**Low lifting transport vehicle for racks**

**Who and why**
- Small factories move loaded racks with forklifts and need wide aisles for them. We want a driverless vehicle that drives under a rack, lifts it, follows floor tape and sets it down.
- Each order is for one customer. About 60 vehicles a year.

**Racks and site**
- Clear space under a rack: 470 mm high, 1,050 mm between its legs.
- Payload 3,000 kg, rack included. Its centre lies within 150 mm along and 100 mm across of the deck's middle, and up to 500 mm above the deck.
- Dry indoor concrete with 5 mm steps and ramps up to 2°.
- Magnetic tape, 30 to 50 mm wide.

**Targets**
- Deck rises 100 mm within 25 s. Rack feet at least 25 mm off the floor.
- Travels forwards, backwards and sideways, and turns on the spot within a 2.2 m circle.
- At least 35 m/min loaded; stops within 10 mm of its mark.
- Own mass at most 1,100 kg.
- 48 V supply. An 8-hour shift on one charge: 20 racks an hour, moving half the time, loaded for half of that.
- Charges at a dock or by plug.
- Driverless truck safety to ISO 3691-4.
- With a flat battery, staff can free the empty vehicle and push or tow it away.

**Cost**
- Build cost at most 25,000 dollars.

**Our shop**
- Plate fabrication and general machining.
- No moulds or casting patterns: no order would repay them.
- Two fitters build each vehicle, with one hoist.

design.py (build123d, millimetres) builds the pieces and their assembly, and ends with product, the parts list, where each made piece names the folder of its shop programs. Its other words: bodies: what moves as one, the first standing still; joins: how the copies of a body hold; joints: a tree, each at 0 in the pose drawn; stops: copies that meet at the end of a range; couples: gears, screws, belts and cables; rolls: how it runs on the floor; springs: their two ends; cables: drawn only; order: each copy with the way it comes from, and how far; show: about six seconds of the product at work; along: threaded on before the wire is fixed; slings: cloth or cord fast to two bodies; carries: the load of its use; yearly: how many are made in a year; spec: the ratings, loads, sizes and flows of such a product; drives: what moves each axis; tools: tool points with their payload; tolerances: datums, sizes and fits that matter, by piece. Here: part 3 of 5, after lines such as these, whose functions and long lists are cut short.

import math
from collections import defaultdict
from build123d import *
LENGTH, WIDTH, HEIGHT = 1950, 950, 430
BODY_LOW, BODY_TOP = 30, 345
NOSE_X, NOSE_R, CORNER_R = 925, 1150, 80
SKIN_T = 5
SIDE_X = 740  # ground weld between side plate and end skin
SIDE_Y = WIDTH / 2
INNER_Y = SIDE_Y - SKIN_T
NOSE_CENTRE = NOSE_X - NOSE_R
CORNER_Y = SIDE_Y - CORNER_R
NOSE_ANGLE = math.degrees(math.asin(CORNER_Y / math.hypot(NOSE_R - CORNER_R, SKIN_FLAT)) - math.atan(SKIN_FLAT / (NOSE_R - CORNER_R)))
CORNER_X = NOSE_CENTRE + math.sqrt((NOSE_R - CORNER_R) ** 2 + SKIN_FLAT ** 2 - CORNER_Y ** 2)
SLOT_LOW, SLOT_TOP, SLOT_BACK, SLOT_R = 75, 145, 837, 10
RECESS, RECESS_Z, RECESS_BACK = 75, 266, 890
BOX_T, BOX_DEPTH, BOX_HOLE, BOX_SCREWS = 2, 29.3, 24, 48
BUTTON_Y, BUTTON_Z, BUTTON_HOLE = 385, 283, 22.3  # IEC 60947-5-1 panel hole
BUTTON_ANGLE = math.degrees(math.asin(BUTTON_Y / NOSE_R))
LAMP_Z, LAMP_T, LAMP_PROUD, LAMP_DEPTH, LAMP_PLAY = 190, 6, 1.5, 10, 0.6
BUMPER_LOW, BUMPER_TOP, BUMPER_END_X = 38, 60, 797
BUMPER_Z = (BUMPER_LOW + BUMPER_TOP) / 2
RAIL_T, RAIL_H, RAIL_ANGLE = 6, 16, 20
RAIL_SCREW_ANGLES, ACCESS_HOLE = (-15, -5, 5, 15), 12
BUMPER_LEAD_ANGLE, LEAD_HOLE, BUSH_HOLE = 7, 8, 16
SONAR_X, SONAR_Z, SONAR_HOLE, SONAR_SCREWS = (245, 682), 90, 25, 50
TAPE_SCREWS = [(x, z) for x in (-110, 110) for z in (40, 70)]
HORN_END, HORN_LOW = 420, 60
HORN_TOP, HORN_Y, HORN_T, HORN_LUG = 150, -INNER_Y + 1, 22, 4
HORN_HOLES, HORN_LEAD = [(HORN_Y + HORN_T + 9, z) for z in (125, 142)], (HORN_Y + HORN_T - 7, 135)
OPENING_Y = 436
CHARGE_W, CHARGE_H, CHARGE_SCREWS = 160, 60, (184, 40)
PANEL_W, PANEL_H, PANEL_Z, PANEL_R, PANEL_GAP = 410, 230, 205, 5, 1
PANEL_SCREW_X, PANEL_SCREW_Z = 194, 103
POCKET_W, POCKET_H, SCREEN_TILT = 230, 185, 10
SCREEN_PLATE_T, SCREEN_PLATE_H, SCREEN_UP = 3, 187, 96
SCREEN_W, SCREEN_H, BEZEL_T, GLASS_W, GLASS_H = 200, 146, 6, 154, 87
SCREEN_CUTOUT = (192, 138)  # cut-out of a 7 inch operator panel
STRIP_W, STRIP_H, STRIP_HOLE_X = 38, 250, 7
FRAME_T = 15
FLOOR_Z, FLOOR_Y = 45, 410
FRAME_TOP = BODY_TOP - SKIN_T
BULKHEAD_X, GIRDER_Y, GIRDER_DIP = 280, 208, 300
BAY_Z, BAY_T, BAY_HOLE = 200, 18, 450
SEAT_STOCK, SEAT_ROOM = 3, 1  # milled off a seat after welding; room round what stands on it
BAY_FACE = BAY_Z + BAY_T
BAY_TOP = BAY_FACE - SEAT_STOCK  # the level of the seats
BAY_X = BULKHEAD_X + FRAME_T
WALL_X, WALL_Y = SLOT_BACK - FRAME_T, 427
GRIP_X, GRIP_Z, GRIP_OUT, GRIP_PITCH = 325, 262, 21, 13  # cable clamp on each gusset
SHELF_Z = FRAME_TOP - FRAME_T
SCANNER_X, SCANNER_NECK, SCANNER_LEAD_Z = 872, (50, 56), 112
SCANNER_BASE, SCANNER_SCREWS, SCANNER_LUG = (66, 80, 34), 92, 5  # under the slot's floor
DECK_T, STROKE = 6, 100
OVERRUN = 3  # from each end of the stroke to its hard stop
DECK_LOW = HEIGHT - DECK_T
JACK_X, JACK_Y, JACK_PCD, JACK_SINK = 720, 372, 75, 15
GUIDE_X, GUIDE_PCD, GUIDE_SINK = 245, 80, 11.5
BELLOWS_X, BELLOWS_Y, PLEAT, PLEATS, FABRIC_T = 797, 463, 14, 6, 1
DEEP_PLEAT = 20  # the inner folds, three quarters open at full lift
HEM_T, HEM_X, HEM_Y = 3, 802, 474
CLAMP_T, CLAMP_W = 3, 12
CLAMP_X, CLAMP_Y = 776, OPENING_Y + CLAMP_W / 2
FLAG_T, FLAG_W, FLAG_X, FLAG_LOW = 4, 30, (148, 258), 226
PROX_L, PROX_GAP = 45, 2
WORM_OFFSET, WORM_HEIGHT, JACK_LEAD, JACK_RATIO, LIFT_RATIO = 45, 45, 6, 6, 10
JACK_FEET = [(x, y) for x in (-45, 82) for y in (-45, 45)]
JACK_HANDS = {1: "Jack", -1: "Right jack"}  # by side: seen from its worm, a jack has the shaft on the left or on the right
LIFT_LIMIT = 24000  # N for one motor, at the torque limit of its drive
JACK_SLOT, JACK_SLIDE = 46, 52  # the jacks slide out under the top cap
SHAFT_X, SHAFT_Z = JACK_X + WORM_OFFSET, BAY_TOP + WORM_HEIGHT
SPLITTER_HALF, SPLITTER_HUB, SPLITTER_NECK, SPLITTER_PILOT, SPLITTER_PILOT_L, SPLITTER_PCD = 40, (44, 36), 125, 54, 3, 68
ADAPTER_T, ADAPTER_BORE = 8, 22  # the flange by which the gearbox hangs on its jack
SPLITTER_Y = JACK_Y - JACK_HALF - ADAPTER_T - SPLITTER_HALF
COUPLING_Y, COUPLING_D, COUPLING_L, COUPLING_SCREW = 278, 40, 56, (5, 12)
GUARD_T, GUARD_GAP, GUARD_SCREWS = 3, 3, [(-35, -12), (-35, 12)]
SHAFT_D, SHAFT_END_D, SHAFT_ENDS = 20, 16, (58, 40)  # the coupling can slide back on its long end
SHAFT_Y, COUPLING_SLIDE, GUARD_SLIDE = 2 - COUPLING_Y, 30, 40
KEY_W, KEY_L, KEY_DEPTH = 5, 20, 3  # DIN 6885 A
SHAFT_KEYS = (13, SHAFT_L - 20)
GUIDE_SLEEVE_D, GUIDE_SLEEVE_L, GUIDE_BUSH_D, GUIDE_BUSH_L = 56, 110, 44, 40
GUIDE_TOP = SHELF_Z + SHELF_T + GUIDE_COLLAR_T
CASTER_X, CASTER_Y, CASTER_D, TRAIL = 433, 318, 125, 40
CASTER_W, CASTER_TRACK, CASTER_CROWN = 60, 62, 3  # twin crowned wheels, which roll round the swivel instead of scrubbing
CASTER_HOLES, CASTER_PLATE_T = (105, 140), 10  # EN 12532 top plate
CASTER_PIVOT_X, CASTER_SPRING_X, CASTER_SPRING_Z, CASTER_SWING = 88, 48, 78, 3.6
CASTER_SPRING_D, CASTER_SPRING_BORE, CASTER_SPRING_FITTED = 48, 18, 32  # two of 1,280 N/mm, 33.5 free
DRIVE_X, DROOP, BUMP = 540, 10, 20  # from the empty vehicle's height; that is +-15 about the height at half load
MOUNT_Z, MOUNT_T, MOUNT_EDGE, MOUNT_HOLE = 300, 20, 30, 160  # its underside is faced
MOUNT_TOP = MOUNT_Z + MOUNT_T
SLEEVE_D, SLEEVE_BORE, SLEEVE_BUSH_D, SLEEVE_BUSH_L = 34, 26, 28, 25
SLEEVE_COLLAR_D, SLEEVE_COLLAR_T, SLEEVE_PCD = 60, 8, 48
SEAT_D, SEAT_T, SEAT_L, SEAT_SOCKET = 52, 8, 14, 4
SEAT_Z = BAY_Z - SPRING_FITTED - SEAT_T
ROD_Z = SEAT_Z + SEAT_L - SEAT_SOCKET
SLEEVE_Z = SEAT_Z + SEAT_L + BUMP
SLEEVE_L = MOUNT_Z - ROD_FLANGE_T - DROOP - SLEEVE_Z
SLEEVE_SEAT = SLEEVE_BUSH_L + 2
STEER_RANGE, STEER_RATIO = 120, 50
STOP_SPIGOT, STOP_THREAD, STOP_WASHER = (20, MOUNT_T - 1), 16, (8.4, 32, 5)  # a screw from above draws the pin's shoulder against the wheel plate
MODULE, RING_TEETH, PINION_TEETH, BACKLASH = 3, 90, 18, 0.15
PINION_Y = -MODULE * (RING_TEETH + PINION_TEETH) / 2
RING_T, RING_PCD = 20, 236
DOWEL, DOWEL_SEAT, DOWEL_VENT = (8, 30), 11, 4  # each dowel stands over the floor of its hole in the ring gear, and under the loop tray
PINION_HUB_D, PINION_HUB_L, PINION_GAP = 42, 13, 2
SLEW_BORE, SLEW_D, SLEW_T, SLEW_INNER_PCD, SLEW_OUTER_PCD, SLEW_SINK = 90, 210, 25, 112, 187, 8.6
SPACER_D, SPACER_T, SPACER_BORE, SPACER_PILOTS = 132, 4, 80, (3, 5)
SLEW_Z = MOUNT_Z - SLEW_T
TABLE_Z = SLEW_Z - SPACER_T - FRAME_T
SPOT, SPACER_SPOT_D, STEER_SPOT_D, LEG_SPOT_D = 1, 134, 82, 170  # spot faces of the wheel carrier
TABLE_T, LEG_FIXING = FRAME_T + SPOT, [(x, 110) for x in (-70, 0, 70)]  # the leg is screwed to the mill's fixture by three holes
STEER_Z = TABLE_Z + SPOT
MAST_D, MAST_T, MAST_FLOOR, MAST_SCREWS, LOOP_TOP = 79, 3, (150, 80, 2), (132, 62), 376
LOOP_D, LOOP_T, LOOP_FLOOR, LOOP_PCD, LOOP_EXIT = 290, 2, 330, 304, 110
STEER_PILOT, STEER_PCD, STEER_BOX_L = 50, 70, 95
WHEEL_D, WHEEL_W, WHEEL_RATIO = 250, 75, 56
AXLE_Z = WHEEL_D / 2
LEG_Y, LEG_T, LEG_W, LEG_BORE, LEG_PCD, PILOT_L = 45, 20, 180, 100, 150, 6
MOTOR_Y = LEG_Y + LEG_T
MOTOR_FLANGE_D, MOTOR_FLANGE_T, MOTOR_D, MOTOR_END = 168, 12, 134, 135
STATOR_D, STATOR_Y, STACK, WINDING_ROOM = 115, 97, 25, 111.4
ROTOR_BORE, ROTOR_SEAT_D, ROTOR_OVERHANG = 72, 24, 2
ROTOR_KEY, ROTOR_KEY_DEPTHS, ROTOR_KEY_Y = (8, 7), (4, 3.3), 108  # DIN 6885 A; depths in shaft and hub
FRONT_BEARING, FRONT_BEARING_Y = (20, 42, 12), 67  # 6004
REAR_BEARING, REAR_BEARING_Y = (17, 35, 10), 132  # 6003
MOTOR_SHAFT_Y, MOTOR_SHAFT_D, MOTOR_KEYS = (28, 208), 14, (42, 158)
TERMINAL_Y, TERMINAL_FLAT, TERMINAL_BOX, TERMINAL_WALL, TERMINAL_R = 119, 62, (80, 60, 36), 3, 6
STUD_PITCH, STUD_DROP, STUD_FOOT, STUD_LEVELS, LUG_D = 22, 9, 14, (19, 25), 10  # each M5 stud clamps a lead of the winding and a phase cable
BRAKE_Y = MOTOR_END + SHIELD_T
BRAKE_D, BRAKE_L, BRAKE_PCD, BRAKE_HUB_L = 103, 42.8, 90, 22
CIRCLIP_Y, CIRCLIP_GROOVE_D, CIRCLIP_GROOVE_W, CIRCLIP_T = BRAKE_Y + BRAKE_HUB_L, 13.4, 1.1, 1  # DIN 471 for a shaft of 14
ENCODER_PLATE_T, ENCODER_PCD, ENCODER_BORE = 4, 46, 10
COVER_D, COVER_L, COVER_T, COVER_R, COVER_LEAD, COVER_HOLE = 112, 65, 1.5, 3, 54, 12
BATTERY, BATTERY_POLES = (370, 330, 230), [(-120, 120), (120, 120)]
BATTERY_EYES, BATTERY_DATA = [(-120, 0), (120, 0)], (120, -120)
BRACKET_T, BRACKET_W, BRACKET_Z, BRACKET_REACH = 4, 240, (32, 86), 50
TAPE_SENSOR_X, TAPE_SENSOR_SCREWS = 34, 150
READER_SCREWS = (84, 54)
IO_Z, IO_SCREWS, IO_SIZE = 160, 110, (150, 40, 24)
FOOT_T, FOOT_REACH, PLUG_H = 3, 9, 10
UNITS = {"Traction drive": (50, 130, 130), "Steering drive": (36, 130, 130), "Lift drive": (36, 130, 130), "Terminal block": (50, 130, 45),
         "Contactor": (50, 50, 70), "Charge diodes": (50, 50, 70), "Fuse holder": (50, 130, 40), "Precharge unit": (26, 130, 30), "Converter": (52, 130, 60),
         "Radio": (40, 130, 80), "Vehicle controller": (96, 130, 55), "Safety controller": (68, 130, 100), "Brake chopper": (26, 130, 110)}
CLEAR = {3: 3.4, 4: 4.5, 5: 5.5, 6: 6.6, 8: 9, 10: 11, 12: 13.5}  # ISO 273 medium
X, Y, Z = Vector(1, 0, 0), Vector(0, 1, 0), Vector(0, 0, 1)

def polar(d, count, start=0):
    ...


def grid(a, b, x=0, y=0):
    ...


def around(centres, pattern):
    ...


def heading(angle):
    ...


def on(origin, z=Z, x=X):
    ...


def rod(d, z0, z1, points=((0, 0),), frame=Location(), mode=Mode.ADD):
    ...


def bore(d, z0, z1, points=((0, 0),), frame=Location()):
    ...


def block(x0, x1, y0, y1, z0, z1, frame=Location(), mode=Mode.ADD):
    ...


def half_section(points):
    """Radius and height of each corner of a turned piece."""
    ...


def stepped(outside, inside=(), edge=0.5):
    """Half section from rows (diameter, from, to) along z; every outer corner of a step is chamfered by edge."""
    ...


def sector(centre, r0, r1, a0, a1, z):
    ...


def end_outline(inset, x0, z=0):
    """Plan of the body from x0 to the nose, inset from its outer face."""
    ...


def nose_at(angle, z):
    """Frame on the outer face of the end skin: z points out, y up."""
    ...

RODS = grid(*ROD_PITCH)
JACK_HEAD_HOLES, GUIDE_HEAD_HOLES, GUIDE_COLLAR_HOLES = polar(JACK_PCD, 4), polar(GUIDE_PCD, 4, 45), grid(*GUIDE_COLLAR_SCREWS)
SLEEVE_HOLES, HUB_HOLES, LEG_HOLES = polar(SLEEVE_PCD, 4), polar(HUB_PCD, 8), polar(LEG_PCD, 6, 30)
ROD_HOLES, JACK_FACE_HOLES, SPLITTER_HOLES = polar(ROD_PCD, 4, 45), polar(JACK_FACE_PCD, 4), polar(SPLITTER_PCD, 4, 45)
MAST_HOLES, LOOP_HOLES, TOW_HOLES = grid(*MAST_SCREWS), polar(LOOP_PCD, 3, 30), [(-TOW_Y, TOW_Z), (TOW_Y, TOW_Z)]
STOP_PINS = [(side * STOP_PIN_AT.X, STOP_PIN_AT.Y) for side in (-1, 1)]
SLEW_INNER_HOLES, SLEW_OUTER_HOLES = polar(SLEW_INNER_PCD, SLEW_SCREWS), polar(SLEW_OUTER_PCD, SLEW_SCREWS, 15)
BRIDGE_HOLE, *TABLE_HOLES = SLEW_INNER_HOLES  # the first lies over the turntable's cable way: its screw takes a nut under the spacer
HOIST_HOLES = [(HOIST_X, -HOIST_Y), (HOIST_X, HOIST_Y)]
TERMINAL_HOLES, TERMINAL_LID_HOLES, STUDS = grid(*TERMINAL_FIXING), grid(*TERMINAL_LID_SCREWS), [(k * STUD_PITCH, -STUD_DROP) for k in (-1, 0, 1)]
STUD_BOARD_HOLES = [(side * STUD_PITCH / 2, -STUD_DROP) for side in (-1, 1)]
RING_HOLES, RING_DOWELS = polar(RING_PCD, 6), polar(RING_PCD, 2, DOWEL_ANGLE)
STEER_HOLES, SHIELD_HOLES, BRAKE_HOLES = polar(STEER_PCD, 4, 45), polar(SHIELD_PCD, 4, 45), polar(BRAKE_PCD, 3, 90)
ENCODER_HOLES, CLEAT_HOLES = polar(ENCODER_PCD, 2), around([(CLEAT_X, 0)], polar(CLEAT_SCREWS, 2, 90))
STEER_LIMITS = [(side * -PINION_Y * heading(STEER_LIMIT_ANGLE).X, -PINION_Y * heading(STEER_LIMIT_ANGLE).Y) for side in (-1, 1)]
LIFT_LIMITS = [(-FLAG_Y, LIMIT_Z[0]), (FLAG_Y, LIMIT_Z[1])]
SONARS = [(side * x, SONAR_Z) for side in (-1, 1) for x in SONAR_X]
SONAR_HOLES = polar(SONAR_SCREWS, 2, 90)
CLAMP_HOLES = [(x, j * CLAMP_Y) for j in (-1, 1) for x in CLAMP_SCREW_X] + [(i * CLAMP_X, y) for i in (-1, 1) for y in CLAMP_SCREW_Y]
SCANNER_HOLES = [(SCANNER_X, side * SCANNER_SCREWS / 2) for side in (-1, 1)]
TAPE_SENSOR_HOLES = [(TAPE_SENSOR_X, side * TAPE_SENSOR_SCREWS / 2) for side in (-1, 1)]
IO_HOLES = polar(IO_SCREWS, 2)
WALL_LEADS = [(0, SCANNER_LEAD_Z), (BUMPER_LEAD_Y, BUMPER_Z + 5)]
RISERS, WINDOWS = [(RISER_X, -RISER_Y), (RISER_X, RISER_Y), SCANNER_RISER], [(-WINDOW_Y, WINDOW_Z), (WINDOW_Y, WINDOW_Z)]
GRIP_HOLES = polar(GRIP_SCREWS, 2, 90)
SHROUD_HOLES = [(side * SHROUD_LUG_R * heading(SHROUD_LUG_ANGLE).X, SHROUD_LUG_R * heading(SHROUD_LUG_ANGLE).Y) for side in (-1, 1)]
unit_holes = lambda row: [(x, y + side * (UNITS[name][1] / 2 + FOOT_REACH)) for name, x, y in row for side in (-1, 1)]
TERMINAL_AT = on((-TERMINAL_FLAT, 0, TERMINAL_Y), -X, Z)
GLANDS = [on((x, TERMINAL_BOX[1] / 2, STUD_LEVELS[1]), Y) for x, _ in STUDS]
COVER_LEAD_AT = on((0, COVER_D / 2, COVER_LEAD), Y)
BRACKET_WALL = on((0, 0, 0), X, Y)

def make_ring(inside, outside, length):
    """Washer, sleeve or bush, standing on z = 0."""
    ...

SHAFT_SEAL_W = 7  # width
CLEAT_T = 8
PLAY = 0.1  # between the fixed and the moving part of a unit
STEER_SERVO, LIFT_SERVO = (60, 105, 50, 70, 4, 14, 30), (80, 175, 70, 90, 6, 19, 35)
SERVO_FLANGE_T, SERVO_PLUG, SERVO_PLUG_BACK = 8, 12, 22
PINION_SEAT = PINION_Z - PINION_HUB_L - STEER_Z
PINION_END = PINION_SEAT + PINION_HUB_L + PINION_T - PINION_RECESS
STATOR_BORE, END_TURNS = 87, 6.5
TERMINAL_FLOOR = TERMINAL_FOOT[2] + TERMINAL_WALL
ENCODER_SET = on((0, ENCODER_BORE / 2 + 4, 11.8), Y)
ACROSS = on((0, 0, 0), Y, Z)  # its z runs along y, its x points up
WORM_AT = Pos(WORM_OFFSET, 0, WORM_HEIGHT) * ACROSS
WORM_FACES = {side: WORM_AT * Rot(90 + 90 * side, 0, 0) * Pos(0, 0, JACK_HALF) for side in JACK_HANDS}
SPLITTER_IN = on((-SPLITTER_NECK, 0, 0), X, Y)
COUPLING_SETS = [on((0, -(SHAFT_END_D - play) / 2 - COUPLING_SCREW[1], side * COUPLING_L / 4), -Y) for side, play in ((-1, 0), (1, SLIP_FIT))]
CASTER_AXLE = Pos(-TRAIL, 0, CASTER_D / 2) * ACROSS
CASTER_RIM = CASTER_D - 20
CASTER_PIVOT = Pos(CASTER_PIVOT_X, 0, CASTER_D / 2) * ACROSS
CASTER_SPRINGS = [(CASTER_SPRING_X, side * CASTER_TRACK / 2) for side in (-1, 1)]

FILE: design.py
def make_caster_centre():
    half, rim = CASTER_W / 2, CASTER_RIM / 2
    side = [(12.5 + PLAY / 2, half), (30, half), (33, half - 7), (rim - 12, half - 7), (rim - 9, half), (rim, half)]
    with BuildPart() as centre:
        revolve(half_section([(r, -z) for r, z in side] + side[::-1]), Axis.Z)
    return centre.part


def make_caster_tread():
    half, r, rim = CASTER_W / 2, CASTER_D / 2, CASTER_RIM / 2
    with BuildPart() as tread:
        with BuildSketch(Plane.XZ) as section:
            with BuildLine():
                ThreePointArc((r - CASTER_CROWN, -half), (r, 0), (r - CASTER_CROWN, half))
                Polyline((r - CASTER_CROWN, half), (rim, half), (rim, -half), (r - CASTER_CROWN, -half))
            make_face()
            fillet([v for v in section.vertices() if v.X > rim + 1], 2)
        revolve(axis=Axis.Z)
    return tread.part


# ================================================================ Fittings on the outside
def make_bellows():
    low, high = BODY_TOP + FABRIC_T, DECK_LOW - HEM_T - FABRIC_T
    depth = lambda k: 0 if k % 2 else (DEEP_PLEAT if 0 < k < 2 * PLEATS else PLEAT) - FABRIC_T
    folds = [(depth(k), low + (high - low) * k / (2 * PLEATS)) for k in range(2 * PLEATS + 1)]
    with BuildPart() as bellows:
        for wall, mode in ((0, Mode.ADD), (FABRIC_T, Mode.SUBTRACT)):
            for inset, z in folds:
                with BuildSketch(Plane.XY.offset(z)):
                    Rectangle(2 * (BELLOWS_X - inset - wall), 2 * (BELLOWS_Y - inset - wall))
            loft(ruled=True, mode=mode)
        with BuildSketch(Plane.XY.offset(BODY_TOP)):  # lower lip, under the clamp strips
            Rectangle(2 * (BELLOWS_X - PLEAT + FABRIC_T), 2 * (BELLOWS_Y - PLEAT + FABRIC_T))
            Rectangle(2 * CLAMP_X - CLAMP_W, 2 * OPENING_Y, mode=Mode.SUBTRACT)
            with Locations(*CLAMP_HOLES):
                Circle(CLEAR[4] / 2, mode=Mode.SUBTRACT)
        extrude(amount=FABRIC_T)
        with BuildSketch(Plane.XY.offset(high)):  # upper lip, bonded to the hem strips
            Rectangle(2 * (BELLOWS_X - 3), 2 * (BELLOWS_Y + 3))
            Rectangle(2 * (BELLOWS_X - PLEAT), 2 * (BELLOWS_Y - PLEAT), mode=Mode.SUBTRACT)
        extrude(amount=FABRIC_T)
    return bellows.part


def make_bumper():
    with BuildPart() as edge:
        with BuildSketch(Plane.XY.offset(BUMPER_LOW)):
            with Locations((NOSE_CENTRE, 0)):
                Circle(LENGTH / 2 - NOSE_CENTRE)
            with Locations((BUMPER_END_X, 0)):
                Rectangle(LENGTH, WIDTH, align=(Align.MIN, Align.CENTER), mode=Mode.INTERSECT)
        extrude(amount=BUMPER_TOP - BUMPER_LOW)
        fillet([e for e in edge.edges().filter_by(GeomType.CIRCLE)], 6)
        extrude(end_outline(0, SIDE_X), amount=BODY_TOP, dir=Z, mode=Mode.SUBTRACT)
        extrude(sector((NOSE_CENTRE, 0), NOSE_R - 5, NOSE_R + RAIL_T, -RAIL_ANGLE - 0.3, RAIL_ANGLE + 0.3, BUMPER_Z), amount=RAIL_H / 2, both=True, mode=Mode.SUBTRACT)
    return edge.part


def make_screen():
    with BuildPart() as screen:
        with BuildSketch():
            RectangleRounded(SCREEN_W, SCREEN_H, 5)
        extrude(amount=BEZEL_T)
        chamfer(screen.edges().group_by(Axis.Z)[-1], 1.5)
        with BuildSketch():
            RectangleRounded(SCREEN_CUTOUT[0] - 1, SCREEN_CUTOUT[1] - 1, 2)
        extrude(amount=-28)
        block(-GLASS_W / 2, GLASS_W / 2, -GLASS_H / 2, GLASS_H / 2, BEZEL_T - 2, BEZEL_T, mode=Mode.SUBTRACT)
        block(20, 60, -50, -30, -34, -28)  # socket for supply and data
        for x, y in SCREEN_CLIPS:
            block(x - 5, x + 5, y, y - math.copysign(4, y), -18, -12, mode=Mode.SUBTRACT)
    return screen.part


SCREEN_CLIPS = grid(130, SCREEN_CUTOUT[1] - 1)


def make_screen_glass():
    with BuildPart() as glass:
        block(-GLASS_W / 2, GLASS_W / 2, -GLASS_H / 2, GLASS_H / 2, BEZEL_T - 2, BEZEL_T - 0.3)
    return glass.part


def make_screen_clip():
    with BuildPart() as clip:
        block(-5, 5, -4, 10, -18, -12)
        rod(4, -24, -SCREEN_PLATE_T, [(0, 6)])
    return clip.part


LEGEND_T, STOP_TRAVEL, STOP_BACK = 1, 5, 47


def make_stop_legend():
    return make_ring(BUTTON_HOLE, 60, LEGEND_T)


def make_stop_body():
    with BuildPart() as body:
        revolve(stepped([(22, -14, LEGEND_T), (32, LEGEND_T, 15)], edge=1), Axis.Z)
        bore(18 + PLAY, 2, 15)
    return body.part


def make_stop_head():
    with BuildPart() as head:
        rod(40, 15 + STOP_TRAVEL, 36)
        fillet(head.edges().filter_by(GeomType.CIRCLE), 3.5)
        rod(18, 4 + STOP_TRAVEL, 15 + STOP_TRAVEL)
        bore(14, 35.4, 36)
    return head.part


def make_stop_contacts():
    with BuildPart() as contacts:
        block(-15, 15, -15, 15, -20, -14)
        block(-10, 10, -19, 19, -STOP_BACK, -20)
    return contacts.part


def make_puck(proud):
    """Aerial or blanking plug in a 22 panel hole."""
    with BuildPart() as puck:
        revolve(stepped([(22, -24, 0), (36, 0, proud)], edge=1.5), Axis.Z)
    return puck.part


def make_release_switch():
    with BuildPart() as body:
        revolve(stepped([(22, -SKIN_T - 35, 0), (28, 0, 1.5)]), Axis.Z)
        bore(12 + PLAY, -20, 1.5)
        bore(16 + PLAY, -20 - PLAY / 2, -14 + PLAY / 2)
    return body.part


def make_release_barrel():
    with BuildPart() as barrel:
        revolve(stepped([(16, -20, -14), (12, -14, 1.5)]), Axis.Z)
        block(-1.2, 1.2, -4, 4, -12, 1.5, mode=Mode.SUBTRACT)
    return barrel.part


def make_sounder():
    """Its foot is z = 0; x runs across the vehicle, y up."""
    with BuildPart() as horn:
        block(HORN_Y, HORN_Y + HORN_T, HORN_LOW, HORN_TOP, 0, HORN_END - BAY_X)
        fillet(horn.edges().filter_by(Axis.X).group_by(Axis.Z)[-1], 8)
        block(HORN_Y, HORN_Y + HORN_T + 16, HORN_TOP - 33, HORN_TOP, 0, HORN_LUG)
        bore(CLEAR[4], 0, HORN_LUG, HORN_HOLES)
        with Locations((HORN_Y + HORN_T, (HORN_LOW + HORN_TOP) / 2, 60)), GridLocations(0, 9, 1, 7):  # sound slots
            Box(6, 4, 60, mode=Mode.SUBTRACT)
    return horn.part


def make_box_unit(nose, reach):
    """Isolator or charging socket behind the switch box, whose floor's inner face is z = 0."""
    with BuildPart() as unit:
        with BuildSketch(Plane.XY.offset(-BOX_T)):
            RectangleRounded(62, 62, 5)
        extrude(amount=-58)
        rod(nose, -BOX_T, reach)
        bore(4, -BOX_T - 12, -BOX_T, grid(BOX_SCREWS, BOX_SCREWS))
        bore(10 + PLAY, -20, reach)
        bore(30 + PLAY, -30 - PLAY / 2, -20 + PLAY / 2)
    return unit.part


def make_isolator_spindle():
    with BuildPart() as spindle:
        revolve(stepped([(30, -30, -20), (10, -20, 4 + PLAY)]), Axis.Z)
        block(-3, 3, -3, 3, 4, 20)
    return spindle.part


def make_isolator_handle():
    with BuildPart() as handle:
        rod(30, 4 + PLAY, 12)
        with BuildSketch(Plane.XY.offset(10)):
            RectangleRounded(13, 58, 4)
        extrude(amount=19, taper=4)
        block(-2.98, 2.98, -2.98, 2.98, 4, 21, mode=Mode.SUBTRACT)
    return handle.part


def make_lamp_strip():
    with BuildPart() as strip:
        extrude(sector((0, 0), CORNER_R - LAMP_DEPTH - 2, CORNER_R - LAMP_DEPTH, NOSE_ANGLE + 3, 87, 0.5), amount=LAMP_T - 1, dir=Z)
    return strip.part


def make_sonar():
    with BuildPart() as sonar:
        with BuildSketch():
            SlotOverall(SONAR_SCREWS + 14, 28, rotation=90)
        extrude(amount=-6)
        rod(SONAR_HOLE - 1, -30, SKIN_T - 2)
        bore(3, -6, 0, SONAR_HOLES)
    return sonar.part


def make_scanner():
    """Its neck stands up through the slot's floor, whose top is z = 0."""
    long, wide, high = SCANNER_BASE
    with BuildPart() as scanner:
        with BuildSketch(Plane.XY.offset(-SKIN_T)):
            RectangleRounded(*SCANNER_NECK, 5)
        extrude(amount=SKIN_T + 32)
        with BuildSketch(Plane.XY.offset(-SKIN_T)):
            RectangleRounded(long, wide, 5)
        extrude(amount=-high)
        block(-10, 10, -SCANNER_SCREWS / 2 - 6, SCANNER_SCREWS / 2 + 6, -SKIN_T - SCANNER_LUG, -SKIN_T)
        bore(CLEAR[4], -SKIN_T - SCANNER_LUG, -SKIN_T, [(0, y) for _, y in SCANNER_HOLES])
        block(-25, -19, -12, 12, 32, 44)  # cable outlet
    return scanner.part


def make_scanner_window():
    with BuildPart() as window:
        revolve(half_section([(0, 32), (17, 32), (21, 58), (21, 65), (19, 67), (0, 67)]), Axis.Z)
    return window.part


def make_charge_block():
    with BuildPart() as pad:
        block(-CHARGE_W / 2 - 22, CHARGE_W / 2 + 22, -CHARGE_H / 2, CHARGE_H / 2, -14, 0)
        with BuildSketch():
            RectangleRounded(CHARGE_W, CHARGE_H, 4)
        extrude(amount=SKIN_T)
        for y in CHARGE_BARS:
            block(-70, 70, y - 9, y + 9, 0, SKIN_T, mode=Mode.SUBTRACT)
        rod(16, -24, -14, [(-40, CHARGE_BARS[0]), (40, CHARGE_BARS[1])])
        rod(10, -24, -14)  # plug of the dock sensor
        bore(4, -14, 0, grid(*CHARGE_SCREWS))
    return pad.part


CHARGE_BARS = (-15, 15)


def make_charge_bar():
    with BuildPart() as bar:
        block(-70, 70, -9, 9, 0, SKIN_T)
    return bar.part


# ================================================================ Electric units
def make_proximity_switch():
    with BuildPart() as switch:
        revolve(stepped([(12, 0, PROX_L - 5), (9, PROX_L - 5, PROX_L)]), Axis.Z)
    return switch.part


def make_tape_sensor():
    top = BRACKET_Z[1] - BRACKET_T
    with BuildPart() as sensor:
        block(TAPE_SENSOR_X - 8.5, TAPE_SENSOR_X + 8.5, -90, 90, top - 50, top)
        chamfer(sensor.edges().filter_by(Axis.Y), 1.5)
        bore(4, top - 10, top, TAPE_SENSOR_HOLES)
    return sensor.part


def make_tag_reader():
    with BuildPart() as reader:
        with BuildSketch():
            RectangleRounded(READER_SCREWS[0] + 18, READER_SCREWS[1] + 18, 6)
        extrude(amount=-14)
        bore(CLEAR[5], -14, 0, grid(*READER_SCREWS))
        bore(10, -14, -8, grid(*READER_SCREWS))
    return reader.part


IO_END_PORTS, IO_LOW_PORTS = (-13, 0, 13), (-40, 0, 40)


def make_io_box():
    long, wide, deep = IO_SIZE
    with BuildPart() as box:
        with BuildSketch():
            RectangleRounded(long, wide, 3)
        extrude(amount=deep)
        for way in (X, -X):  # M8 sockets with their plugs
            rod(10, long / 2, long / 2 + PLUG_H, [(y, 0) for y in IO_END_PORTS], on((0, 0, deep / 2), way, Y))
        rod(10, wide / 2, wide / 2 + PLUG_H, [(x, 0) for x in IO_LOW_PORTS], on((0, 0, deep / 2), -Y))
        bore(CLEAR[4], 0, deep, IO_HOLES)
        bore(8, 6, deep, IO_HOLES)
    return box.part


def make_battery():
    with BuildPart() as battery:
        with BuildSketch():
            RectangleRounded(*BATTERY[:2], 8)
        extrude(amount=BATTERY[2])
        chamfer(battery.edges().group_by(Axis.Z)[-1], 3)
        rod(26, BATTERY[2], BATTERY[2] + PLUG_H, BATTERY_POLES)
        rod(16, BATTERY[2], BATTERY[2] + PLUG_H, [BATTERY_DATA])
        with Locations(*[Pos(x, y, BATTERY[2] + 13) * Rot(0, 90, 0) for x, y in BATTERY_EYES]):  # lifting eyes
            Torus(14, 4)
    return battery.part


def make_unit(name, plugs):
    """A housed unit with a lug at each end and keyed plugs on top."""
    wide, long, high = UNITS[name]
    with BuildPart() as unit:
        with BuildSketch():
            RectangleRounded(wide, long, 3)
        extrude(amount=high)
        block(-8, 8, -long / 2 - FOOT_REACH - 6, long / 2 + FOOT_REACH + 6, 0, FOOT_T)
        bore(CLEAR[4], 0, FOOT_T, unit_holes([(name, 0, 0)]))
        if name.endswith("drive") or name in ("Converter", "Brake chopper"):  # cooling ribs
            with Locations((wide / 2, 0, high / 2 + 5)), GridLocations(0, 12, 1, 9):
                Box(10, 7, high - 10, mode=Mode.SUBTRACT)
        with Locations(*[(x, y, high + PLUG_H / 2 - 1) for x, y in plugs]):
            Box(11, 13, PLUG_H + 2)
    return unit.part


# ================================================================ Where each copy lies, and the order of assembly
AT, BODIES, SCREWS, PLUGS = defaultdict(list), defaultdict(list, frame=[]), {}, defaultdict(set)
ORDER, JOINS, JOINTS, STOPS, COUPLES, DRIVES, SPRINGS, WHEELS, CABLES = ([] for _ in range(9))
HOME = Location()
ENDS = {"rear": HOME, "front": Rot(0, 0, 180)}
SCREW_NAMES = {"ISO4762": "Cap screw", "ISO10642": "Countersunk screw", "ISO7380": "Button screw"}
CAP, FLUSH, BUTTON = SCREW_NAMES
UP, DOWN = (0, 0, 450), (0, 0, -250)


def listed(vector):
    return [round(v, 4) + 0.0 for v in vector]


def point(frame, *p):
    return (frame * Pos(Vector(*p))).position


def way(frame, *v):
    return point(frame, *v) - frame.position


def place(piece, *locations, body="frame"):
    names = [f"{piece}-{len(AT[piece]) + k + 1}" for k in range(len(locations))]
    AT[piece] += locations
    BODIES[body] += names
    return names


def put(steps, names, frame=HOME, *moves):
    """One step; the moves lead from the place outward, in the frame's axes."""
    moves = [way(frame, move) for move in moves]
    route = {"path": [listed(m) for m in moves]} if len(moves) > 1 else {"from": listed(moves[0].normalized()), "travel": round(moves[0].length)} if moves else {}
    steps.append({"put": list(names), **route})
    return names


def put_group(steps, name, inner, frame, *moves):
    steps.append({"group": name, "steps": inner})
    put(steps, ["@" + name], frame, *moves)


def spots(frame, points, z=0):
    return [frame * Pos(x, y, z) for x, y in points]


def screws(steps, standard, d, length, frame, points, z, body="frame", then=()):
    """Screws whose heads bear at z and face along the frame's z."""
    piece = f"{SCREW_NAMES[standard]} M{d}x{length}"
    SCREWS[piece] = (standard, d, length)
    return put(steps, place(piece, *spots(frame, points, z), body=body), frame, (0, 0, length + 5), *then)


def under(frame, z):
    """The frame seen from below at that height; its y is turned round."""
    return frame * on((0, 0, z), -Z)


def flipped(points):
    return [(x, -y) for x, y in points]


def join(kind, names, others):
    JOINS.extend([a, b, kind] for a in names for b in others)


def joint(name, kind, parent, frame, axis=Z, **more):
    JOINTS.append({"name": name, "type": kind, "on": parent, "moves": name, "at": listed(frame.position), "axis": listed(way(frame, axis)), **more})


def geared(follows, drive, ratio, first, second):
    COUPLES.append({"follows": follows, "drive": drive, "ratio": ratio, "between": first + second, "unit": True})


SIDE = on((0, INNER_Y, 0), Y, -X)  # inner face of the far side plate: z points out, y up
SWITCH_BOX = on((RECESS_BACK, 0, RECESS_Z), X, Y)
PANEL = on((0, -INNER_Y, PANEL_Z), -Y)
FAR_PANEL = SIDE * Pos(0, PANEL_Z)
SCREEN_PLATE = on((0, 1 - SIDE_Y, PANEL_Z - POCKET_H / 2 + 0.6), -Y) * Rot(-SCREEN_TILT, 0, 0) * Pos(0, 0, -SCREEN_PLATE_T)
SCREEN = SCREEN_PLATE * Pos(0, SCREEN_UP, SCREEN_PLATE_T)
BULKHEAD = on((BAY_X, 0, 0), X, Y)
IO_BOX = on((WALL_X, 0, IO_Z), -X, -Y)
BRACKETS = {"End bracket": on((WALL_X, 0, 0), Z, -X), "Side bracket": on((0, INNER_Y, 0), Z, -Y)}


def weld_frame():
    """MIG fillet welds in a fixture. The seats are milled once the sides are on; end skins, caps and rims follow with short stitches, and the seams of the skin are ground flush."""
    floor = put(ORDER, place("Floor plate", Pos(0, 0, FLOOR_Z)))
    girders = put(ORDER, place("Girder", *[end * on((0, GIRDER_Y, 0), Y, -X) for end in ENDS.values()]), HOME, UP)
    join("weld", girders, floor)
    bulkheads, bays, slots, walls = [], {}, {}, {}
    for name, end in ENDS.items():
        bulkhead = put(ORDER, place("Bulkhead", end * on((BULKHEAD_X, 0, 0), X, Y)), end, (100, 0, 0))
        join("weld", bulkhead, floor + girders)
        join("weld", put(ORDER, place("Guide shelf", end * Pos(0, 0, SHELF_Z)), end, UP), bulkhead + girders)
        bay = put(ORDER, place("Bay plate", end * Pos(0, 0, BAY_Z)), end, (100, 0, 0))
        join("weld", bay, bulkhead)
        join("weld", put(ORDER, place("Gusset", *[end * on((BAY_X, y, BAY_FACE), -Y) for y in (-GIRDER_Y, GIRDER_Y + FRAME_T)]), end, UP), bay + bulkhead)
        wall = put(ORDER, place("End wall", end * on((WALL_X, 0, 0), X, Y)), end, DOWN)
        join("weld", wall, bay)
        slots[name] = put(ORDER, place("Slot floor", end * Pos(0, 0, SLOT_LOW - SKIN_T)) + place("Slot roof", end * Pos(0, 0, SLOT_TOP)), end, (100, 0, 0))
        join("weld", slots[name], wall)
        bulkheads, bays[name], walls[name] = bulkheads + bulkhead, bay, wall
    sides = []
    for name, end in ENDS.items():
        steps, opening = [], end * FAR_PANEL
        side = put(steps, place("Side plate", end * SIDE))
        strips = [opening * Rot(0, 0, a) * Pos(PANEL_SCREW_X + STRIP_HOLE_X, 0, -SKIN_T) for a in (0, 180)]
        join("weld", put(steps, place("Panel strip", *strips), opening, (0, 0, -30)), side)
        put_group(ORDER, "side " + side[0][-1], steps, end, (0, 100, 0))
        sides += side
    join("weld", sides, bulkheads + bays["rear"] + bays["front"])
    skins, caps = {}, []
    for name, end in ENDS.items():
        steps = []
        skins[name] = put(steps, place("End skin", end))
        join("weld", put(steps, place("Switch box", end * SWITCH_BOX), end, (-200, 0, 0)), skins[name])
        put_group(ORDER, name + " skin", steps, end, (250, 0, 0))
        cap = put(ORDER, place("Top cap", end * Pos(0, 0, FRAME_TOP)), end, UP)
        join("weld", skins[name], sides + slots[name] + bays[name] + cap)
        caps += cap
    for end, side in zip(ENDS.values(), sides):
        join("weld", put(ORDER, place("Rim strip", end * Pos(0, 0, FRAME_TOP)), end, UP), [side] + caps)
    return floor, {name: (skins[name], walls[name], bays[name], [bulkhead]) for name, bulkhead in zip(ENDS, bulkheads)}


def fit_end(name, end, skin, wall, bay, bulkhead):
    """Cable ways, hoisting eyes, bumper, sensors, lamps and buttons of one end, and the sensors of one side."""
    join("press", put(ORDER, place("Cable bush", *spots(under(end, BAY_Z), flipped(RISERS))), end, DOWN), bay)
    join("press", put(ORDER, place("Cable bush", *spots(end * on((WALL_X, 0, 0), -X, Y), flipped(WALL_LEADS))), end, (-20, 0, 0), DOWN), wall)
    join("glue", put(ORDER, place("Edge trim", *spots(end * BULKHEAD, WINDOWS)), end, (20, 0, 0), UP), bulkhead)
    put(ORDER, place("Eye bolt", *[end * on((x, y, BAY_FACE), Z, Vector(x, y)) for x, y in HOIST_HOLES]), end, UP)  # each ring lies in the plane of its sling
    put(ORDER, place("Thin nut M16", *spots(under(end, BAY_Z), HOIST_HOLES)), end, DOWN)
    for side in (-1, 1):
        gusset = end * on((GRIP_X, side * (GIRDER_Y + FRAME_T), GRIP_Z), Y * side, X * -side)
        put(ORDER, place("Cable clamp", gusset), end, UP)
        screws(ORDER, CAP, 4, 16, gusset, GRIP_HOLES, CLEAT_T, then=[(0, 0, 35), (0, 300, 0)])
    lead = under(end * nose_at(BUMPER_LEAD_ANGLE, BUMPER_Z), -SKIN_T)
    join("press", put(ORDER, place("Lead bush", lead), lead, (0, 0, 15), (0, 100, 0)), skin)
    steps = []
    rail = put(steps, place("Bumper rail", end))
    join("glue", put(steps, place("Bumper", end), end, (200, 0, 0)), rail)
    put_group(ORDER, name + " bumper", steps, end, (200, 0, 0))
    for angle in RAIL_SCREW_ANGLES:
        screws(ORDER, CAP, 4, 10, under(end * nose_at(angle, BUMPER_Z), -SKIN_T), [(0, 0)], 0, then=[(0, 100, 0)])
    for piece, frame in BRACKETS.items():
        steps, frame = [], end * frame
        put(steps, place(piece, frame))
        put(steps, place("Tape sensor", frame), frame, DOWN)
        screws(steps, CAP, 4, 10, frame, TAPE_SENSOR_HOLES, BRACKET_Z[1])
        put_group(ORDER, f"{name} {piece.lower()}", steps, end, DOWN)
    screws(ORDER, CAP, 4, 12, end * BRACKETS["End bracket"] * BRACKET_WALL, TAPE_SCREWS, BRACKET_T)
    screws(ORDER, FLUSH, 4, 10, end * SIDE, TAPE_SCREWS, SKIN_T)
    put(ORDER, place("Sonar", *spots(end * SIDE, SONARS)), end, (0, -8, 0), DOWN)
    screws(ORDER, FLUSH, 3, 10, end * SIDE, around(SONARS, SONAR_HOLES), SKIN_T)
    put(ORDER, place("Sensor box", end * IO_BOX), end, (-100, 0, 0), DOWN)
    screws(ORDER, CAP, 4, 16, end * IO_BOX, IO_HOLES, 6, then=[(0, 0, 70), (0, -250, 0)])
    scanner = end * Pos(SCANNER_X, 0, SLOT_LOW)
    put(ORDER, place("Scanner", scanner) + place("Scanner window", scanner), end, DOWN)
    screws(ORDER, CAP, 4, 10, under(end, SLOT_LOW - SKIN_T - SCANNER_LUG), SCANNER_HOLES, 0, then=[(0, 0, 60)])
    for side in (end, end * Pos(0, 0, 2 * LAMP_Z) * Rot(180, 0, 0)):
        steps, frame = [], side * Pos(CORNER_X, CORNER_Y, LAMP_Z - LAMP_T / 2)
        lens = put(steps, place("Lamp lens", frame))
        join("glue", put(steps, place("Lamp strip", frame), frame, heading(55) * -30) + skin, lens)
        put_group(ORDER, "lamp " + lens[0][-1], steps, frame, heading(45 + NOSE_ANGLE / 2) * 60)
    stop, puck = (end * nose_at(side * BUTTON_ANGLE, BUTTON_Z) for side in (1, -1))
    put(ORDER, place("Stop legend", stop), stop, (0, 0, 30))
    body, head = place("Stop button", stop), place("Stop head", stop, body=name + " stop")
    put(ORDER, body + head, stop, (0, 0, 50))
    put(ORDER, place("Aerial" if name == "front" else "Blanking plug", puck), puck, (0, 0, 50))
    for frame in (stop, puck):
        put(ORDER, place("Panel nut", frame * Pos(0, 0, -SKIN_T - 6.1)), frame, (0, 0, -130), (0, 300, 0))
    put(ORDER, place("Stop contacts", stop), stop, (0, 0, -110), (0, 300, 0))
    joint(name + " stop", "slide", "frame", stop, -Z, range=[0, STOP_TRAVEL], holds_by=head + body)  # its latch and spring are inside it
    STOPS.append({"joint": name + " stop", "at": STOP_TRAVEL, "between": head + body})
    box = end * SWITCH_BOX
    unit = place("Isolator", box) + place("Isolator spindle", box, body="isolator") if name == "front" else place("Charging socket", box)
    put(ORDER, unit, end, (-170, 0, 0), UP)
    screws(ORDER, CAP, 4, 10, box, grid(BOX_SCREWS, BOX_SCREWS), 0)
    if name == "front":
        join("press", put(ORDER, place("Isolator handle", box, body="isolator"), box, (0, 0, 80)), unit[1:])  # pushed on the square and held by its own screw
        joint("isolator", "hinge", "frame", box, range=[0, 90], holds_by=unit)

def fit_servo(steps, piece, size, frame, body, rotor_body):
    """A servo motor on the input of its gearbox; the frame's z points into the gearbox."""
    case, rotor = place(piece, frame, body=body), place(piece + " rotor", frame, body=rotor_body)
    put(steps, case + rotor, frame, (0, 0, -60))
    screws(steps, CAP, size[4], 16 if size[4] == 4 else 20, under(frame, -SERVO_FLANGE_T), polar(size[3], 4, 45), 0, body)
    joint(rotor_body, "hinge", body, frame)
    return case + rotor


def fit_jack(steps, name, end, side):
    jack, nut = end * Pos(JACK_X, side * JACK_Y, BAY_TOP), f"{name} jack {'A' if side > 0 else 'B'}"
    hand = JACK_HANDS[side]  # worms and screws of both hands are cut right-handed, so one shaft lifts both
    worm = place(hand + " worm", jack * WORM_AT * Rot(90 - 90 * side, 0, 0), body=name + " lift shaft")
    housing, wheel, screw = place(hand, jack), place(hand + " wheel", jack, body=nut), place(hand + " screw", jack, body="lift")
    put(steps, housing + worm + wheel + screw + place(hand + " head", jack, body="lift"), end, (0, 0, SEAT_STOCK + 1), (-JACK_SLIDE, 0, 0), UP)
    joint(nut, "hinge", "frame", jack)
    geared(nut, "lift", -360 / JACK_LEAD, wheel, screw)
    if side > 0:
        geared(name + " lift shaft", nut, JACK_RATIO, worm, wheel)
    return screw + housing, jack * WORM_FACES[side], flipped(around([(JACK_X, side * JACK_Y)], JACK_FEET))


def fit_lift(name, end):
    """A worm jack that carries the right-angle gearbox and its servo motor, the cross shaft and the second jack; and one deck guide."""
    steps, shaft, rotor = [], name + " lift shaft", name + " lift rotor"
    splitter = end * Pos(SHAFT_X, SPLITTER_Y, SHAFT_Z)
    _, face, feet = fit_jack(steps, name, end, 1)
    put(steps, place("Gearbox flange", face), face, (0, 0, 50))
    screws(steps, FLUSH, 6, 20, face, JACK_FACE_HOLES, ADAPTER_T + SPLITTER_PILOT_L)
    hollow, pinion = place("Splitter shaft", splitter * ACROSS, body=shaft), place("Splitter pinion", splitter * SPLITTER_IN, body=rotor)
    put(steps, place("Splitter", splitter) + hollow + pinion, face, (0, 0, 50))
    screws(steps, CAP, 6, 90, face, SPLITTER_HOLES, ADAPTER_T + 2 * SPLITTER_HALF)
    joint(shaft, "hinge", "frame", splitter, Y)
    motor = fit_servo(steps, "Lift servo", LIFT_SERVO, splitter * SPLITTER_IN, "frame", rotor)
    geared(rotor, shaft, LIFT_RATIO, pinion, hollow)
    put_group(ORDER, name + " geared jack", steps, end, (0, 0, SEAT_STOCK + 1), (-JACK_SLIDE, 0, 0), UP)
    screws(ORDER, CAP, 12, 30, under(end, BAY_Z), feet, 0)
    steps, bar, guard = [], end * Pos(SHAFT_X, SHAFT_Y, SHAFT_Z) * ACROSS, end * Pos(SHAFT_X, -COUPLING_Y, BAY_FACE)
    put(steps, place("Cross shaft", bar, body=shaft))
    put(steps, place("Key", *[bar * on((SHAFT_END_D / 2 - KEY_DEPTH, 0, z), X, Z) for z in SHAFT_KEYS], body=shaft), bar, (20, 0, 0))
    cover, hubs = put(steps, place("Coupling guard", guard), end, (0, -80, 0)), end * Pos(SHAFT_X, -COUPLING_Y, SHAFT_Z) * ACROSS
    coupling = put(steps, place("Coupling", hubs, body=shaft), end, (0, -80, 0))
    put_group(ORDER, name + " cross shaft", steps, end, (0, -SHAFT_ENDS[1] - 5, 0), (0, 0, 5), (-JACK_SLIDE, 0, 0), UP)
    top_stop, _, feet = fit_jack(ORDER, name, end, -1)
    ORDER[-1]["aside"] = {coupling[0]: listed(way(end, 0, COUPLING_SLIDE, 0)), cover[0]: listed(way(end, 0, GUARD_SLIDE, 0))}
    screws(ORDER, CAP, 12, 30, under(end, BAY_Z), feet, 0)
    put(ORDER, place("Coupling screw", *[hubs * frame for frame in COUPLING_SETS], body=shaft), end, (-40, 0, 0), UP)
    screws(ORDER, CAP, 4, 12, guard, GUARD_SCREWS, GUARD_T + 1)
    steps, guide = [], end * Pos(GUIDE_X, 0, 0)
    sleeve = put(steps, place("Guide sleeve", guide * Pos(0, 0, GUIDE_TOP - GUIDE_SLEEVE_L)))
    for z, out in ((GUIDE_TOP - GUIDE_SLEEVE_L + 1, DOWN), (GUIDE_TOP - GUIDE_BUSH_L - 1, UP)):
        join("press", put(steps, place("Guide bush", guide * Pos(0, 0, z)), end, out), sleeve)
    put_group(ORDER, name + " guide sleeve", steps, end, UP)
    screws(ORDER, CAP, 8, 20, guide, GUIDE_COLLAR_HOLES, GUIDE_TOP)
    for spot in spots(end * BULKHEAD, LIFT_LIMITS):
        put(ORDER, place("Proximity switch", spot * Pos(0, 0, FLAG_X[1] + PROX_GAP - BAY_X)), spot, (0, 0, 60))
        put(ORDER, place("Switch nut", spot), spot, (0, 0, 30))
    # Two motors drive the lift in step, through 10:1 x 0.9 and jacks of 23% at 1 mm a turn; each lifts 15.7 kN of a centred load. Each drive holds its motor
    # to 1.84 of its 2.39 N m. That is 16.6 N m at the worm and 24 kN, which one jack of 25 kN and the coupling of 17 N m bear alone.
    if name == "front":
        DRIVES.append({"joint": "lift", "by": motor, "rated": 2 * LIFT_LIMIT, "peak": 2 * LIFT_LIMIT, "speed": 5, "brake": True})
        STOPS.append({"joint": "lift", "at": STROKE + OVERRUN, "between": top_stop})
    return sleeve


def build_motor(axle, fork, rotor):
    """The traction motor with its brake, encoder and terminal box."""
    steps, inner, at = [], [], lambda z: axle * Pos(0, 0, z)
    back, ahead = (0, 0, 220), (0, 0, -120)
    housing = put(steps, place("Motor housing", axle, body=fork))
    stator = place("Stator", at(STATOR_Y), body=fork)
    put(steps, stator + place("End winding", at(STATOR_Y - END_TURNS), at(STATOR_Y + STACK), body=fork), axle, back)
    join("glue", stator, housing)
    shaft = put(inner, place("Motor shaft", axle, body=rotor))
    put(inner, place("Rotor key", axle * on((ROTOR_SEAT_D / 2 - ROTOR_KEY_DEPTHS[0], 0, ROTOR_KEY_Y), X, Z), body=rotor), axle, (30, 0, 0))
    hub = put(inner, place("Rotor hub", axle, body=rotor), axle, back)
    magnets = put(inner, place("Magnet rotor", at(STATOR_Y), body=rotor), axle, back)
    join("glue", hub, shaft)  # retaining compound; the key carries the torque
    join("glue", magnets, hub)
    for piece, z, out in (("Front bearing", FRONT_BEARING_Y, ahead), ("Rear bearing", REAR_BEARING_Y, back)):
        ring = place(piece + " inner ring", at(z), body=rotor)
        put(inner, ring + place(piece + " outer ring", at(z), body=fork), axle, out)
        join("press", ring, shaft)
    put_group(steps, rotor + " shaft", inner, axle, back)
    join("press", put(steps, place("Shaft seal", under(axle, MOTOR_Y - PILOT_L + 0.5 + SHAFT_SEAL_W), body=fork), axle, ahead), housing)
    put(steps, place("Wave washer", at(REAR_BEARING_Y + REAR_BEARING[2]), body=fork), axle, back)
    put(steps, place("End shield", axle, body=fork), axle, back)
    keys = [axle * on((MOTOR_SHAFT_D / 2 - KEY_DEPTH, 0, z), X, Z) for z in MOTOR_KEYS]
    put(steps, place("Key", *keys, body=rotor), axle, (100, 0, 0))
    put(steps, place("Brake", at(BRAKE_Y), body=fork) + place("Brake disc", at(BRAKE_Y), body=rotor), axle, back)
    join("snap", put(steps, place("Circlip", at(CIRCLIP_Y + CIRCLIP_GROOVE_W - CIRCLIP_T), body=rotor), axle, back), shaft)
    plate = at(BRAKE_Y + BRAKE_L)
    put(steps, place("Encoder plate", plate, body=fork), axle, back)
    screws(steps, CAP, 5, 55, plate, BRAKE_HOLES, ENCODER_PLATE_T, fork)
    encoder = plate * Pos(0, 0, ENCODER_PLATE_T)
    put(steps, place("Encoder", encoder, body=fork) + place("Encoder disc", encoder, body=rotor), axle, back)
    put(steps, place("Set screw", encoder * ENCODER_SET, body=rotor), axle, (0, 80, 0))
    screws(steps, CAP, 3, 6, encoder, ENCODER_HOLES, 3, fork)
    cover = put(steps, place("Brake cover", at(BRAKE_Y), body=fork), axle, back)
    screws(steps, CAP, 4, 25, at(BRAKE_Y), SHIELD_HOLES, COVER_T, fork)
    join("snap", put(steps, place("Grommet", at(BRAKE_Y) * COVER_LEAD_AT, body=fork), axle, (0, 40, 0)), cover)
    box = axle * TERMINAL_AT
    put(steps, place("Terminal box", box, body=fork), box, (0, 0, 50))
    screws(steps, CAP, 4, 16, box, TERMINAL_HOLES, TERMINAL_FLOOR, fork, then=[(0, 0, 30)])
    board, studs = place("Terminal board", box, body=fork), place("Terminal stud", *spots(box, STUDS), body=fork)
    put(steps, board + studs, box, (0, 0, 50))
    screws(steps, BUTTON, 4, 10, box, STUD_BOARD_HOLES, STUD_FOOT, fork, then=[(0, 0, 30)])
    for gland in GLANDS:
        put(steps, place("Motor gland", box * gland, body=fork), box * gland, (0, 0, 40))
    put(steps, place("Terminal lid", box * Pos(0, 0, TERMINAL_BOX[2]), body=fork), box, (0, 0, 30))
    screws(steps, CAP, 4, 12, box, TERMINAL_LID_HOLES, TERMINAL_BOX[2] + TERMINAL_WALL, fork)
    return steps, stator + magnets


def fit_drive_unit(name, end):
    """A steered drive wheel under a plate that two coil springs and two load springs pull to the floor."""
    mount, fork, wheel, rotor, pinion, steer_rotor = (f"{name} {part}" for part in ("suspension", "steering", "wheel", "wheel rotor", "pinion", "steering rotor"))
    unit = end * Pos(DRIVE_X, 0, 0)
    axle, gearbox = unit * on((0, 0, AXLE_Z), Y, -X), unit * Pos(0, PINION_Y, STEER_Z)
    # Empty, the coil springs and the unit's weight press the tyre with 2.3 kN, and each caster keeps 1.1 kN. A payload sinks the body onto the load springs
    # and, from 1,400 kg, onto the casters' solid stops: under 3,000 kg it is 9 lower, each tyre has 5.8 kN and each caster about 6.7 kN.
    joint(mount, "slide", "frame", unit * Pos(0, 0, MOUNT_Z), range=[-DROOP, BUMP])
    joint(fork, "hinge", mount, unit * Pos(0, 0, SLEW_Z), range=[-STEER_RANGE, STEER_RANGE])
    joint(wheel, "hinge", fork, Pos(axle.position), Y)
    joint(rotor, "hinge", fork, Pos(axle.position), Y)
    joint(pinion, "hinge", fork, gearbox)
    rods = spots(unit, RODS)
    for spot in rods:
        steps = []
        sleeve = put(steps, place("Rod sleeve", spot * Pos(0, 0, SLEEVE_Z)))
        for z, out in ((SLEEVE_Z + SLEEVE_SEAT - SLEEVE_BUSH_L, DOWN), (SLEEVE_Z + SLEEVE_L - SLEEVE_SEAT, UP)):
            join("press", put(steps, place("Rod bush", spot * Pos(0, 0, z)), end, out), sleeve)
        put_group(ORDER, "rod sleeve " + sleeve[0][-1], steps, end, UP)
    screws(ORDER, CAP, 6, 20, unit, around(RODS, SLEEVE_HOLES), BAY_TOP + SLEEVE_COLLAR_T)

    carrier = []
    table = put(carrier, place("Turntable", unit * Pos(0, 0, TABLE_Z), body=fork))
    join("weld", put(carrier, place("Wheel leg", axle * Pos(0, 0, LEG_Y), body=fork), unit, DOWN), table)  # MAG: the groove filled flush, and a fillet of its size on the motor's side
    put(carrier, place("Cable mast", unit * Pos(0, 0, TABLE_Z), body=fork), unit, DOWN)
    screws(carrier, CAP, 4, 10, under(unit, TABLE_Z - MAST_FLOOR[2]), MAST_HOLES, 0, fork)
    put(carrier, place("Cable cleat", unit * Pos(0, 0, TABLE_Z), body=fork), unit, DOWN)
    screws(carrier, CAP, 4, 16, under(unit, TABLE_Z - CLEAT_T), CLEAT_HOLES, 0, fork)
    flange, sun = place("Hub flange", axle, body=wheel), place("Hub sun", axle, body=rotor)
    put(carrier, place("Hub reducer", axle, body=fork) + flange + sun, axle, (0, 0, -300))
    steps, motor = build_motor(axle, fork, rotor)
    put_group(carrier, name + " traction motor", steps, axle, (0, 0, 100))
    screws(carrier, CAP, 8, 45, axle, LEG_HOLES, MOTOR_Y + MOTOR_FLANGE_T, fork)
    centre, tyre = place("Wheel centre", axle, body=wheel), place("Tyre", axle, body=wheel)
    put(carrier, centre + tyre, axle, (0, 0, -300))
    join("glue", tyre, centre)  # cast on over a bonding agent, as sold
    screws(carrier, CAP, 8, 25, under(axle, -WHEEL_W / 2), HUB_HOLES, 0, wheel)
    steps, shaft = [], gearbox * Rot(0, 0, 90)
    output, steer_sun = place("Steering output", shaft, body=pinion), place("Steering sun", gearbox, body=steer_rotor)
    put(steps, place("Steering gearbox", gearbox, body=fork) + output + steer_sun)
    servo = fit_servo(steps, "Steering servo", STEER_SERVO, gearbox * Pos(0, 0, -STEER_BOX_L), fork, steer_rotor)
    put_group(carrier, name + " steering gearmotor", steps, unit, DOWN)
    screws(carrier, BUTTON, 6, 25, gearbox, STEER_HOLES, TABLE_T - SPOT, fork)
    small = put(carrier, place("Pinion", shaft * Pos(0, 0, PINION_SEAT + PINION_HUB_L), body=pinion), unit, UP)
    put(carrier, place("Washer M8", shaft * Pos(0, 0, PINION_END), body=pinion), unit, UP)
    screws(carrier, BUTTON, 8, 16, shaft, [(0, 0)], PINION_END + 2, pinion)
    put(carrier, place("Pinion guard", gearbox * Pos(0, 0, TABLE_T - SPOT), body=fork), unit, UP)
    screws(carrier, CAP, 4, 10, gearbox, SHROUD_HOLES, TABLE_T - SPOT + GUARD_T, fork)

    steps, slew = [], unit * Pos(0, 0, SLEW_Z)
    plate = put(steps, place("Wheel plate", unit * Pos(0, 0, MOUNT_Z), body=mount))
    join("press", put(steps, place("Dowel", *spots(unit, RING_DOWELS, MOUNT_TOP - DOWEL[1]), body=mount), unit, UP), plate)
    ring = put(steps, place("Ring gear", unit * Pos(0, 0, MOUNT_Z - RING_T), body=mount), unit, DOWN)
    put(steps, place("Stop pin", *spots(unit, STOP_PINS, MOUNT_Z), body=mount), unit, DOWN)
    put(steps, place("Stop washer", *spots(unit, STOP_PINS, MOUNT_TOP), body=mount), unit, UP)
    screws(steps, CAP, 8, 20, unit, STOP_PINS, MOUNT_TOP + STOP_WASHER[2], mount)
    screws(steps, CAP, 8, 35, unit, RING_HOLES, MOUNT_TOP, mount)
    put(steps, place("Slew outer ring", slew, body=mount) + place("Slew inner ring", slew, body=fork), unit, DOWN)
    screws(steps, CAP, 8, 30, under(slew, SLEW_SINK), SLEW_OUTER_HOLES, 0, mount)
    put(steps, place("Slew spacer", slew * Pos(0, 0, -SPACER_T), body=fork), unit, DOWN)
    screws(steps, CAP, 8, 25, slew, [BRIDGE_HOLE], SLEW_T - SLEW_SINK, fork)
    put(steps, place("Thin nut M8", under(slew, -SPACER_T) * Pos(*BRIDGE_HOLE) * Rot(0, 0, 90), body=fork), unit, DOWN)
    put_group(steps, name + " wheel carrier", carrier, unit, DOWN)
    screws(steps, CAP, 8, 30, slew, TABLE_HOLES, SLEW_T - SLEW_SINK, fork)
    flanges = put(steps, place("Guide rod", *spots(unit, RODS, ROD_Z), body=mount), unit, DOWN)
    screws(steps, CAP, 8, 30, unit, around(RODS, ROD_HOLES), MOUNT_TOP, mount)
    put(steps, place("Loop tray", unit * Pos(0, 0, MOUNT_TOP), body=mount), unit, UP)
    screws(steps, CAP, 4, 10, unit, LOOP_HOLES, MOUNT_TOP + LOOP_T, mount)
    put(steps, place("Proximity switch", *spots(unit, STEER_LIMITS, MOUNT_Z), body=mount), unit, UP)
    put(steps, place("Switch nut", *spots(unit, STEER_LIMITS, MOUNT_TOP), body=mount), unit, UP)
    put_group(ORDER, name + " drive unit", steps, unit, UP)
    soft, stiff = RODS[::3], RODS[1:3]  # each kind on one diagonal
    coils = put(ORDER, place("Spring", *spots(unit, soft, SEAT_Z + SEAT_T), body=mount), unit, DOWN)
    coils = coils + put(ORDER, place("Load spring", *spots(unit, stiff, SEAT_Z + SEAT_T), body=mount), unit, DOWN)
    seats = put(ORDER, place("Spring seat", *spots(unit, RODS, SEAT_Z), body=mount), unit, DOWN)
    screws(ORDER, CAP, 10, 25, under(unit, SEAT_Z), RODS, 0, mount)

    SPRINGS.extend({"copy": coil, "from": [mount, listed(point(spot, 0, 0, SEAT_Z + SEAT_T))], "to": ["frame", listed(point(spot, 0, 0, BAY_Z))]} for coil, spot in zip(coils, spots(unit, soft + stiff)))
    STOPS.extend([{"joint": mount, "at": -DROOP, "between": flanges[-1:] + sleeve}, {"joint": mount, "at": BUMP, "between": seats[-1:] + sleeve}])
    geared(rotor, wheel, WHEEL_RATIO, sun, flange)
    COUPLES.append({"follows": pinion, "drive": fork, "ratio": RING_TEETH / PINION_TEETH, "between": small + ring})
    geared(steer_rotor, pinion, STEER_RATIO, steer_sun, output)
    DRIVES.extend([{"joint": wheel, "by": motor, "rated": 216, "peak": 400, "speed": 306, "brake": True},  # 4.3 N m x 56 x 0.9; 40 m/min
                   {"joint": fork, "by": servo, "rated": 270, "peak": 540, "speed": 72, "brake": False}])  # 1.27 N m x 250 x 0.85
    WHEELS.append([wheel, tyre[0]])


def fit_casters():
    for k, spot in enumerate(spots(HOME, grid(2 * CASTER_X, 2 * CASTER_Y)), 1):
        swivel, arm = f"caster {k} swivel", f"caster {k} arm"
        parts = place("Caster plate", spot) + place("Caster fork", spot, body=swivel) + place("Caster arm", spot, body=arm)
        joint(swivel, "hinge", "frame", spot * Pos(0, 0, BAY_Z - 20))
        joint(arm, "hinge", swivel, spot * CASTER_PIVOT, range=[0, CASTER_SWING])
        STOPS.extend({"joint": arm, "at": angle, "between": parts[1:]} for angle in (0, CASTER_SWING))
        for seat_at in spots(spot, CASTER_SPRINGS, CASTER_SPRING_Z):
            parts += place("Caster spring", seat_at, body=arm)
            SPRINGS.append({"copy": parts[-1], "from": [arm, listed(seat_at.position)], "to": [swivel, listed(point(seat_at, 0, 0, CASTER_SPRING_FITTED))]})
        for letter, side in (("A", -1), ("B", 1)):
            wheel, axle = f"caster {k} wheel {letter}", spot * CASTER_AXLE * Pos(0, 0, side * CASTER_TRACK / 2)
            centre, tread = place("Caster centre", axle, body=wheel), place("Caster tread", axle, body=wheel)
            join("glue", tread, centre)  # cast on over a bonding agent, as sold
            parts += centre + tread
            joint(wheel, "hinge", arm, axle)
            WHEELS.append([wheel, tread[0]])
        put(ORDER, parts, HOME, DOWN)
        for side in (-1, 1):  # the screws go in over the wheels, and the fork is swivelled aside to tighten each
            row = [(x, y) for x, y in grid(*CASTER_HOLES) if y * side > 0]
            screws(ORDER, CAP, 12, 25, under(spot, BAY_Z - CASTER_PLATE_T), row, 0, then=[(0, 12 * side, 0), (0, 0, 180)])
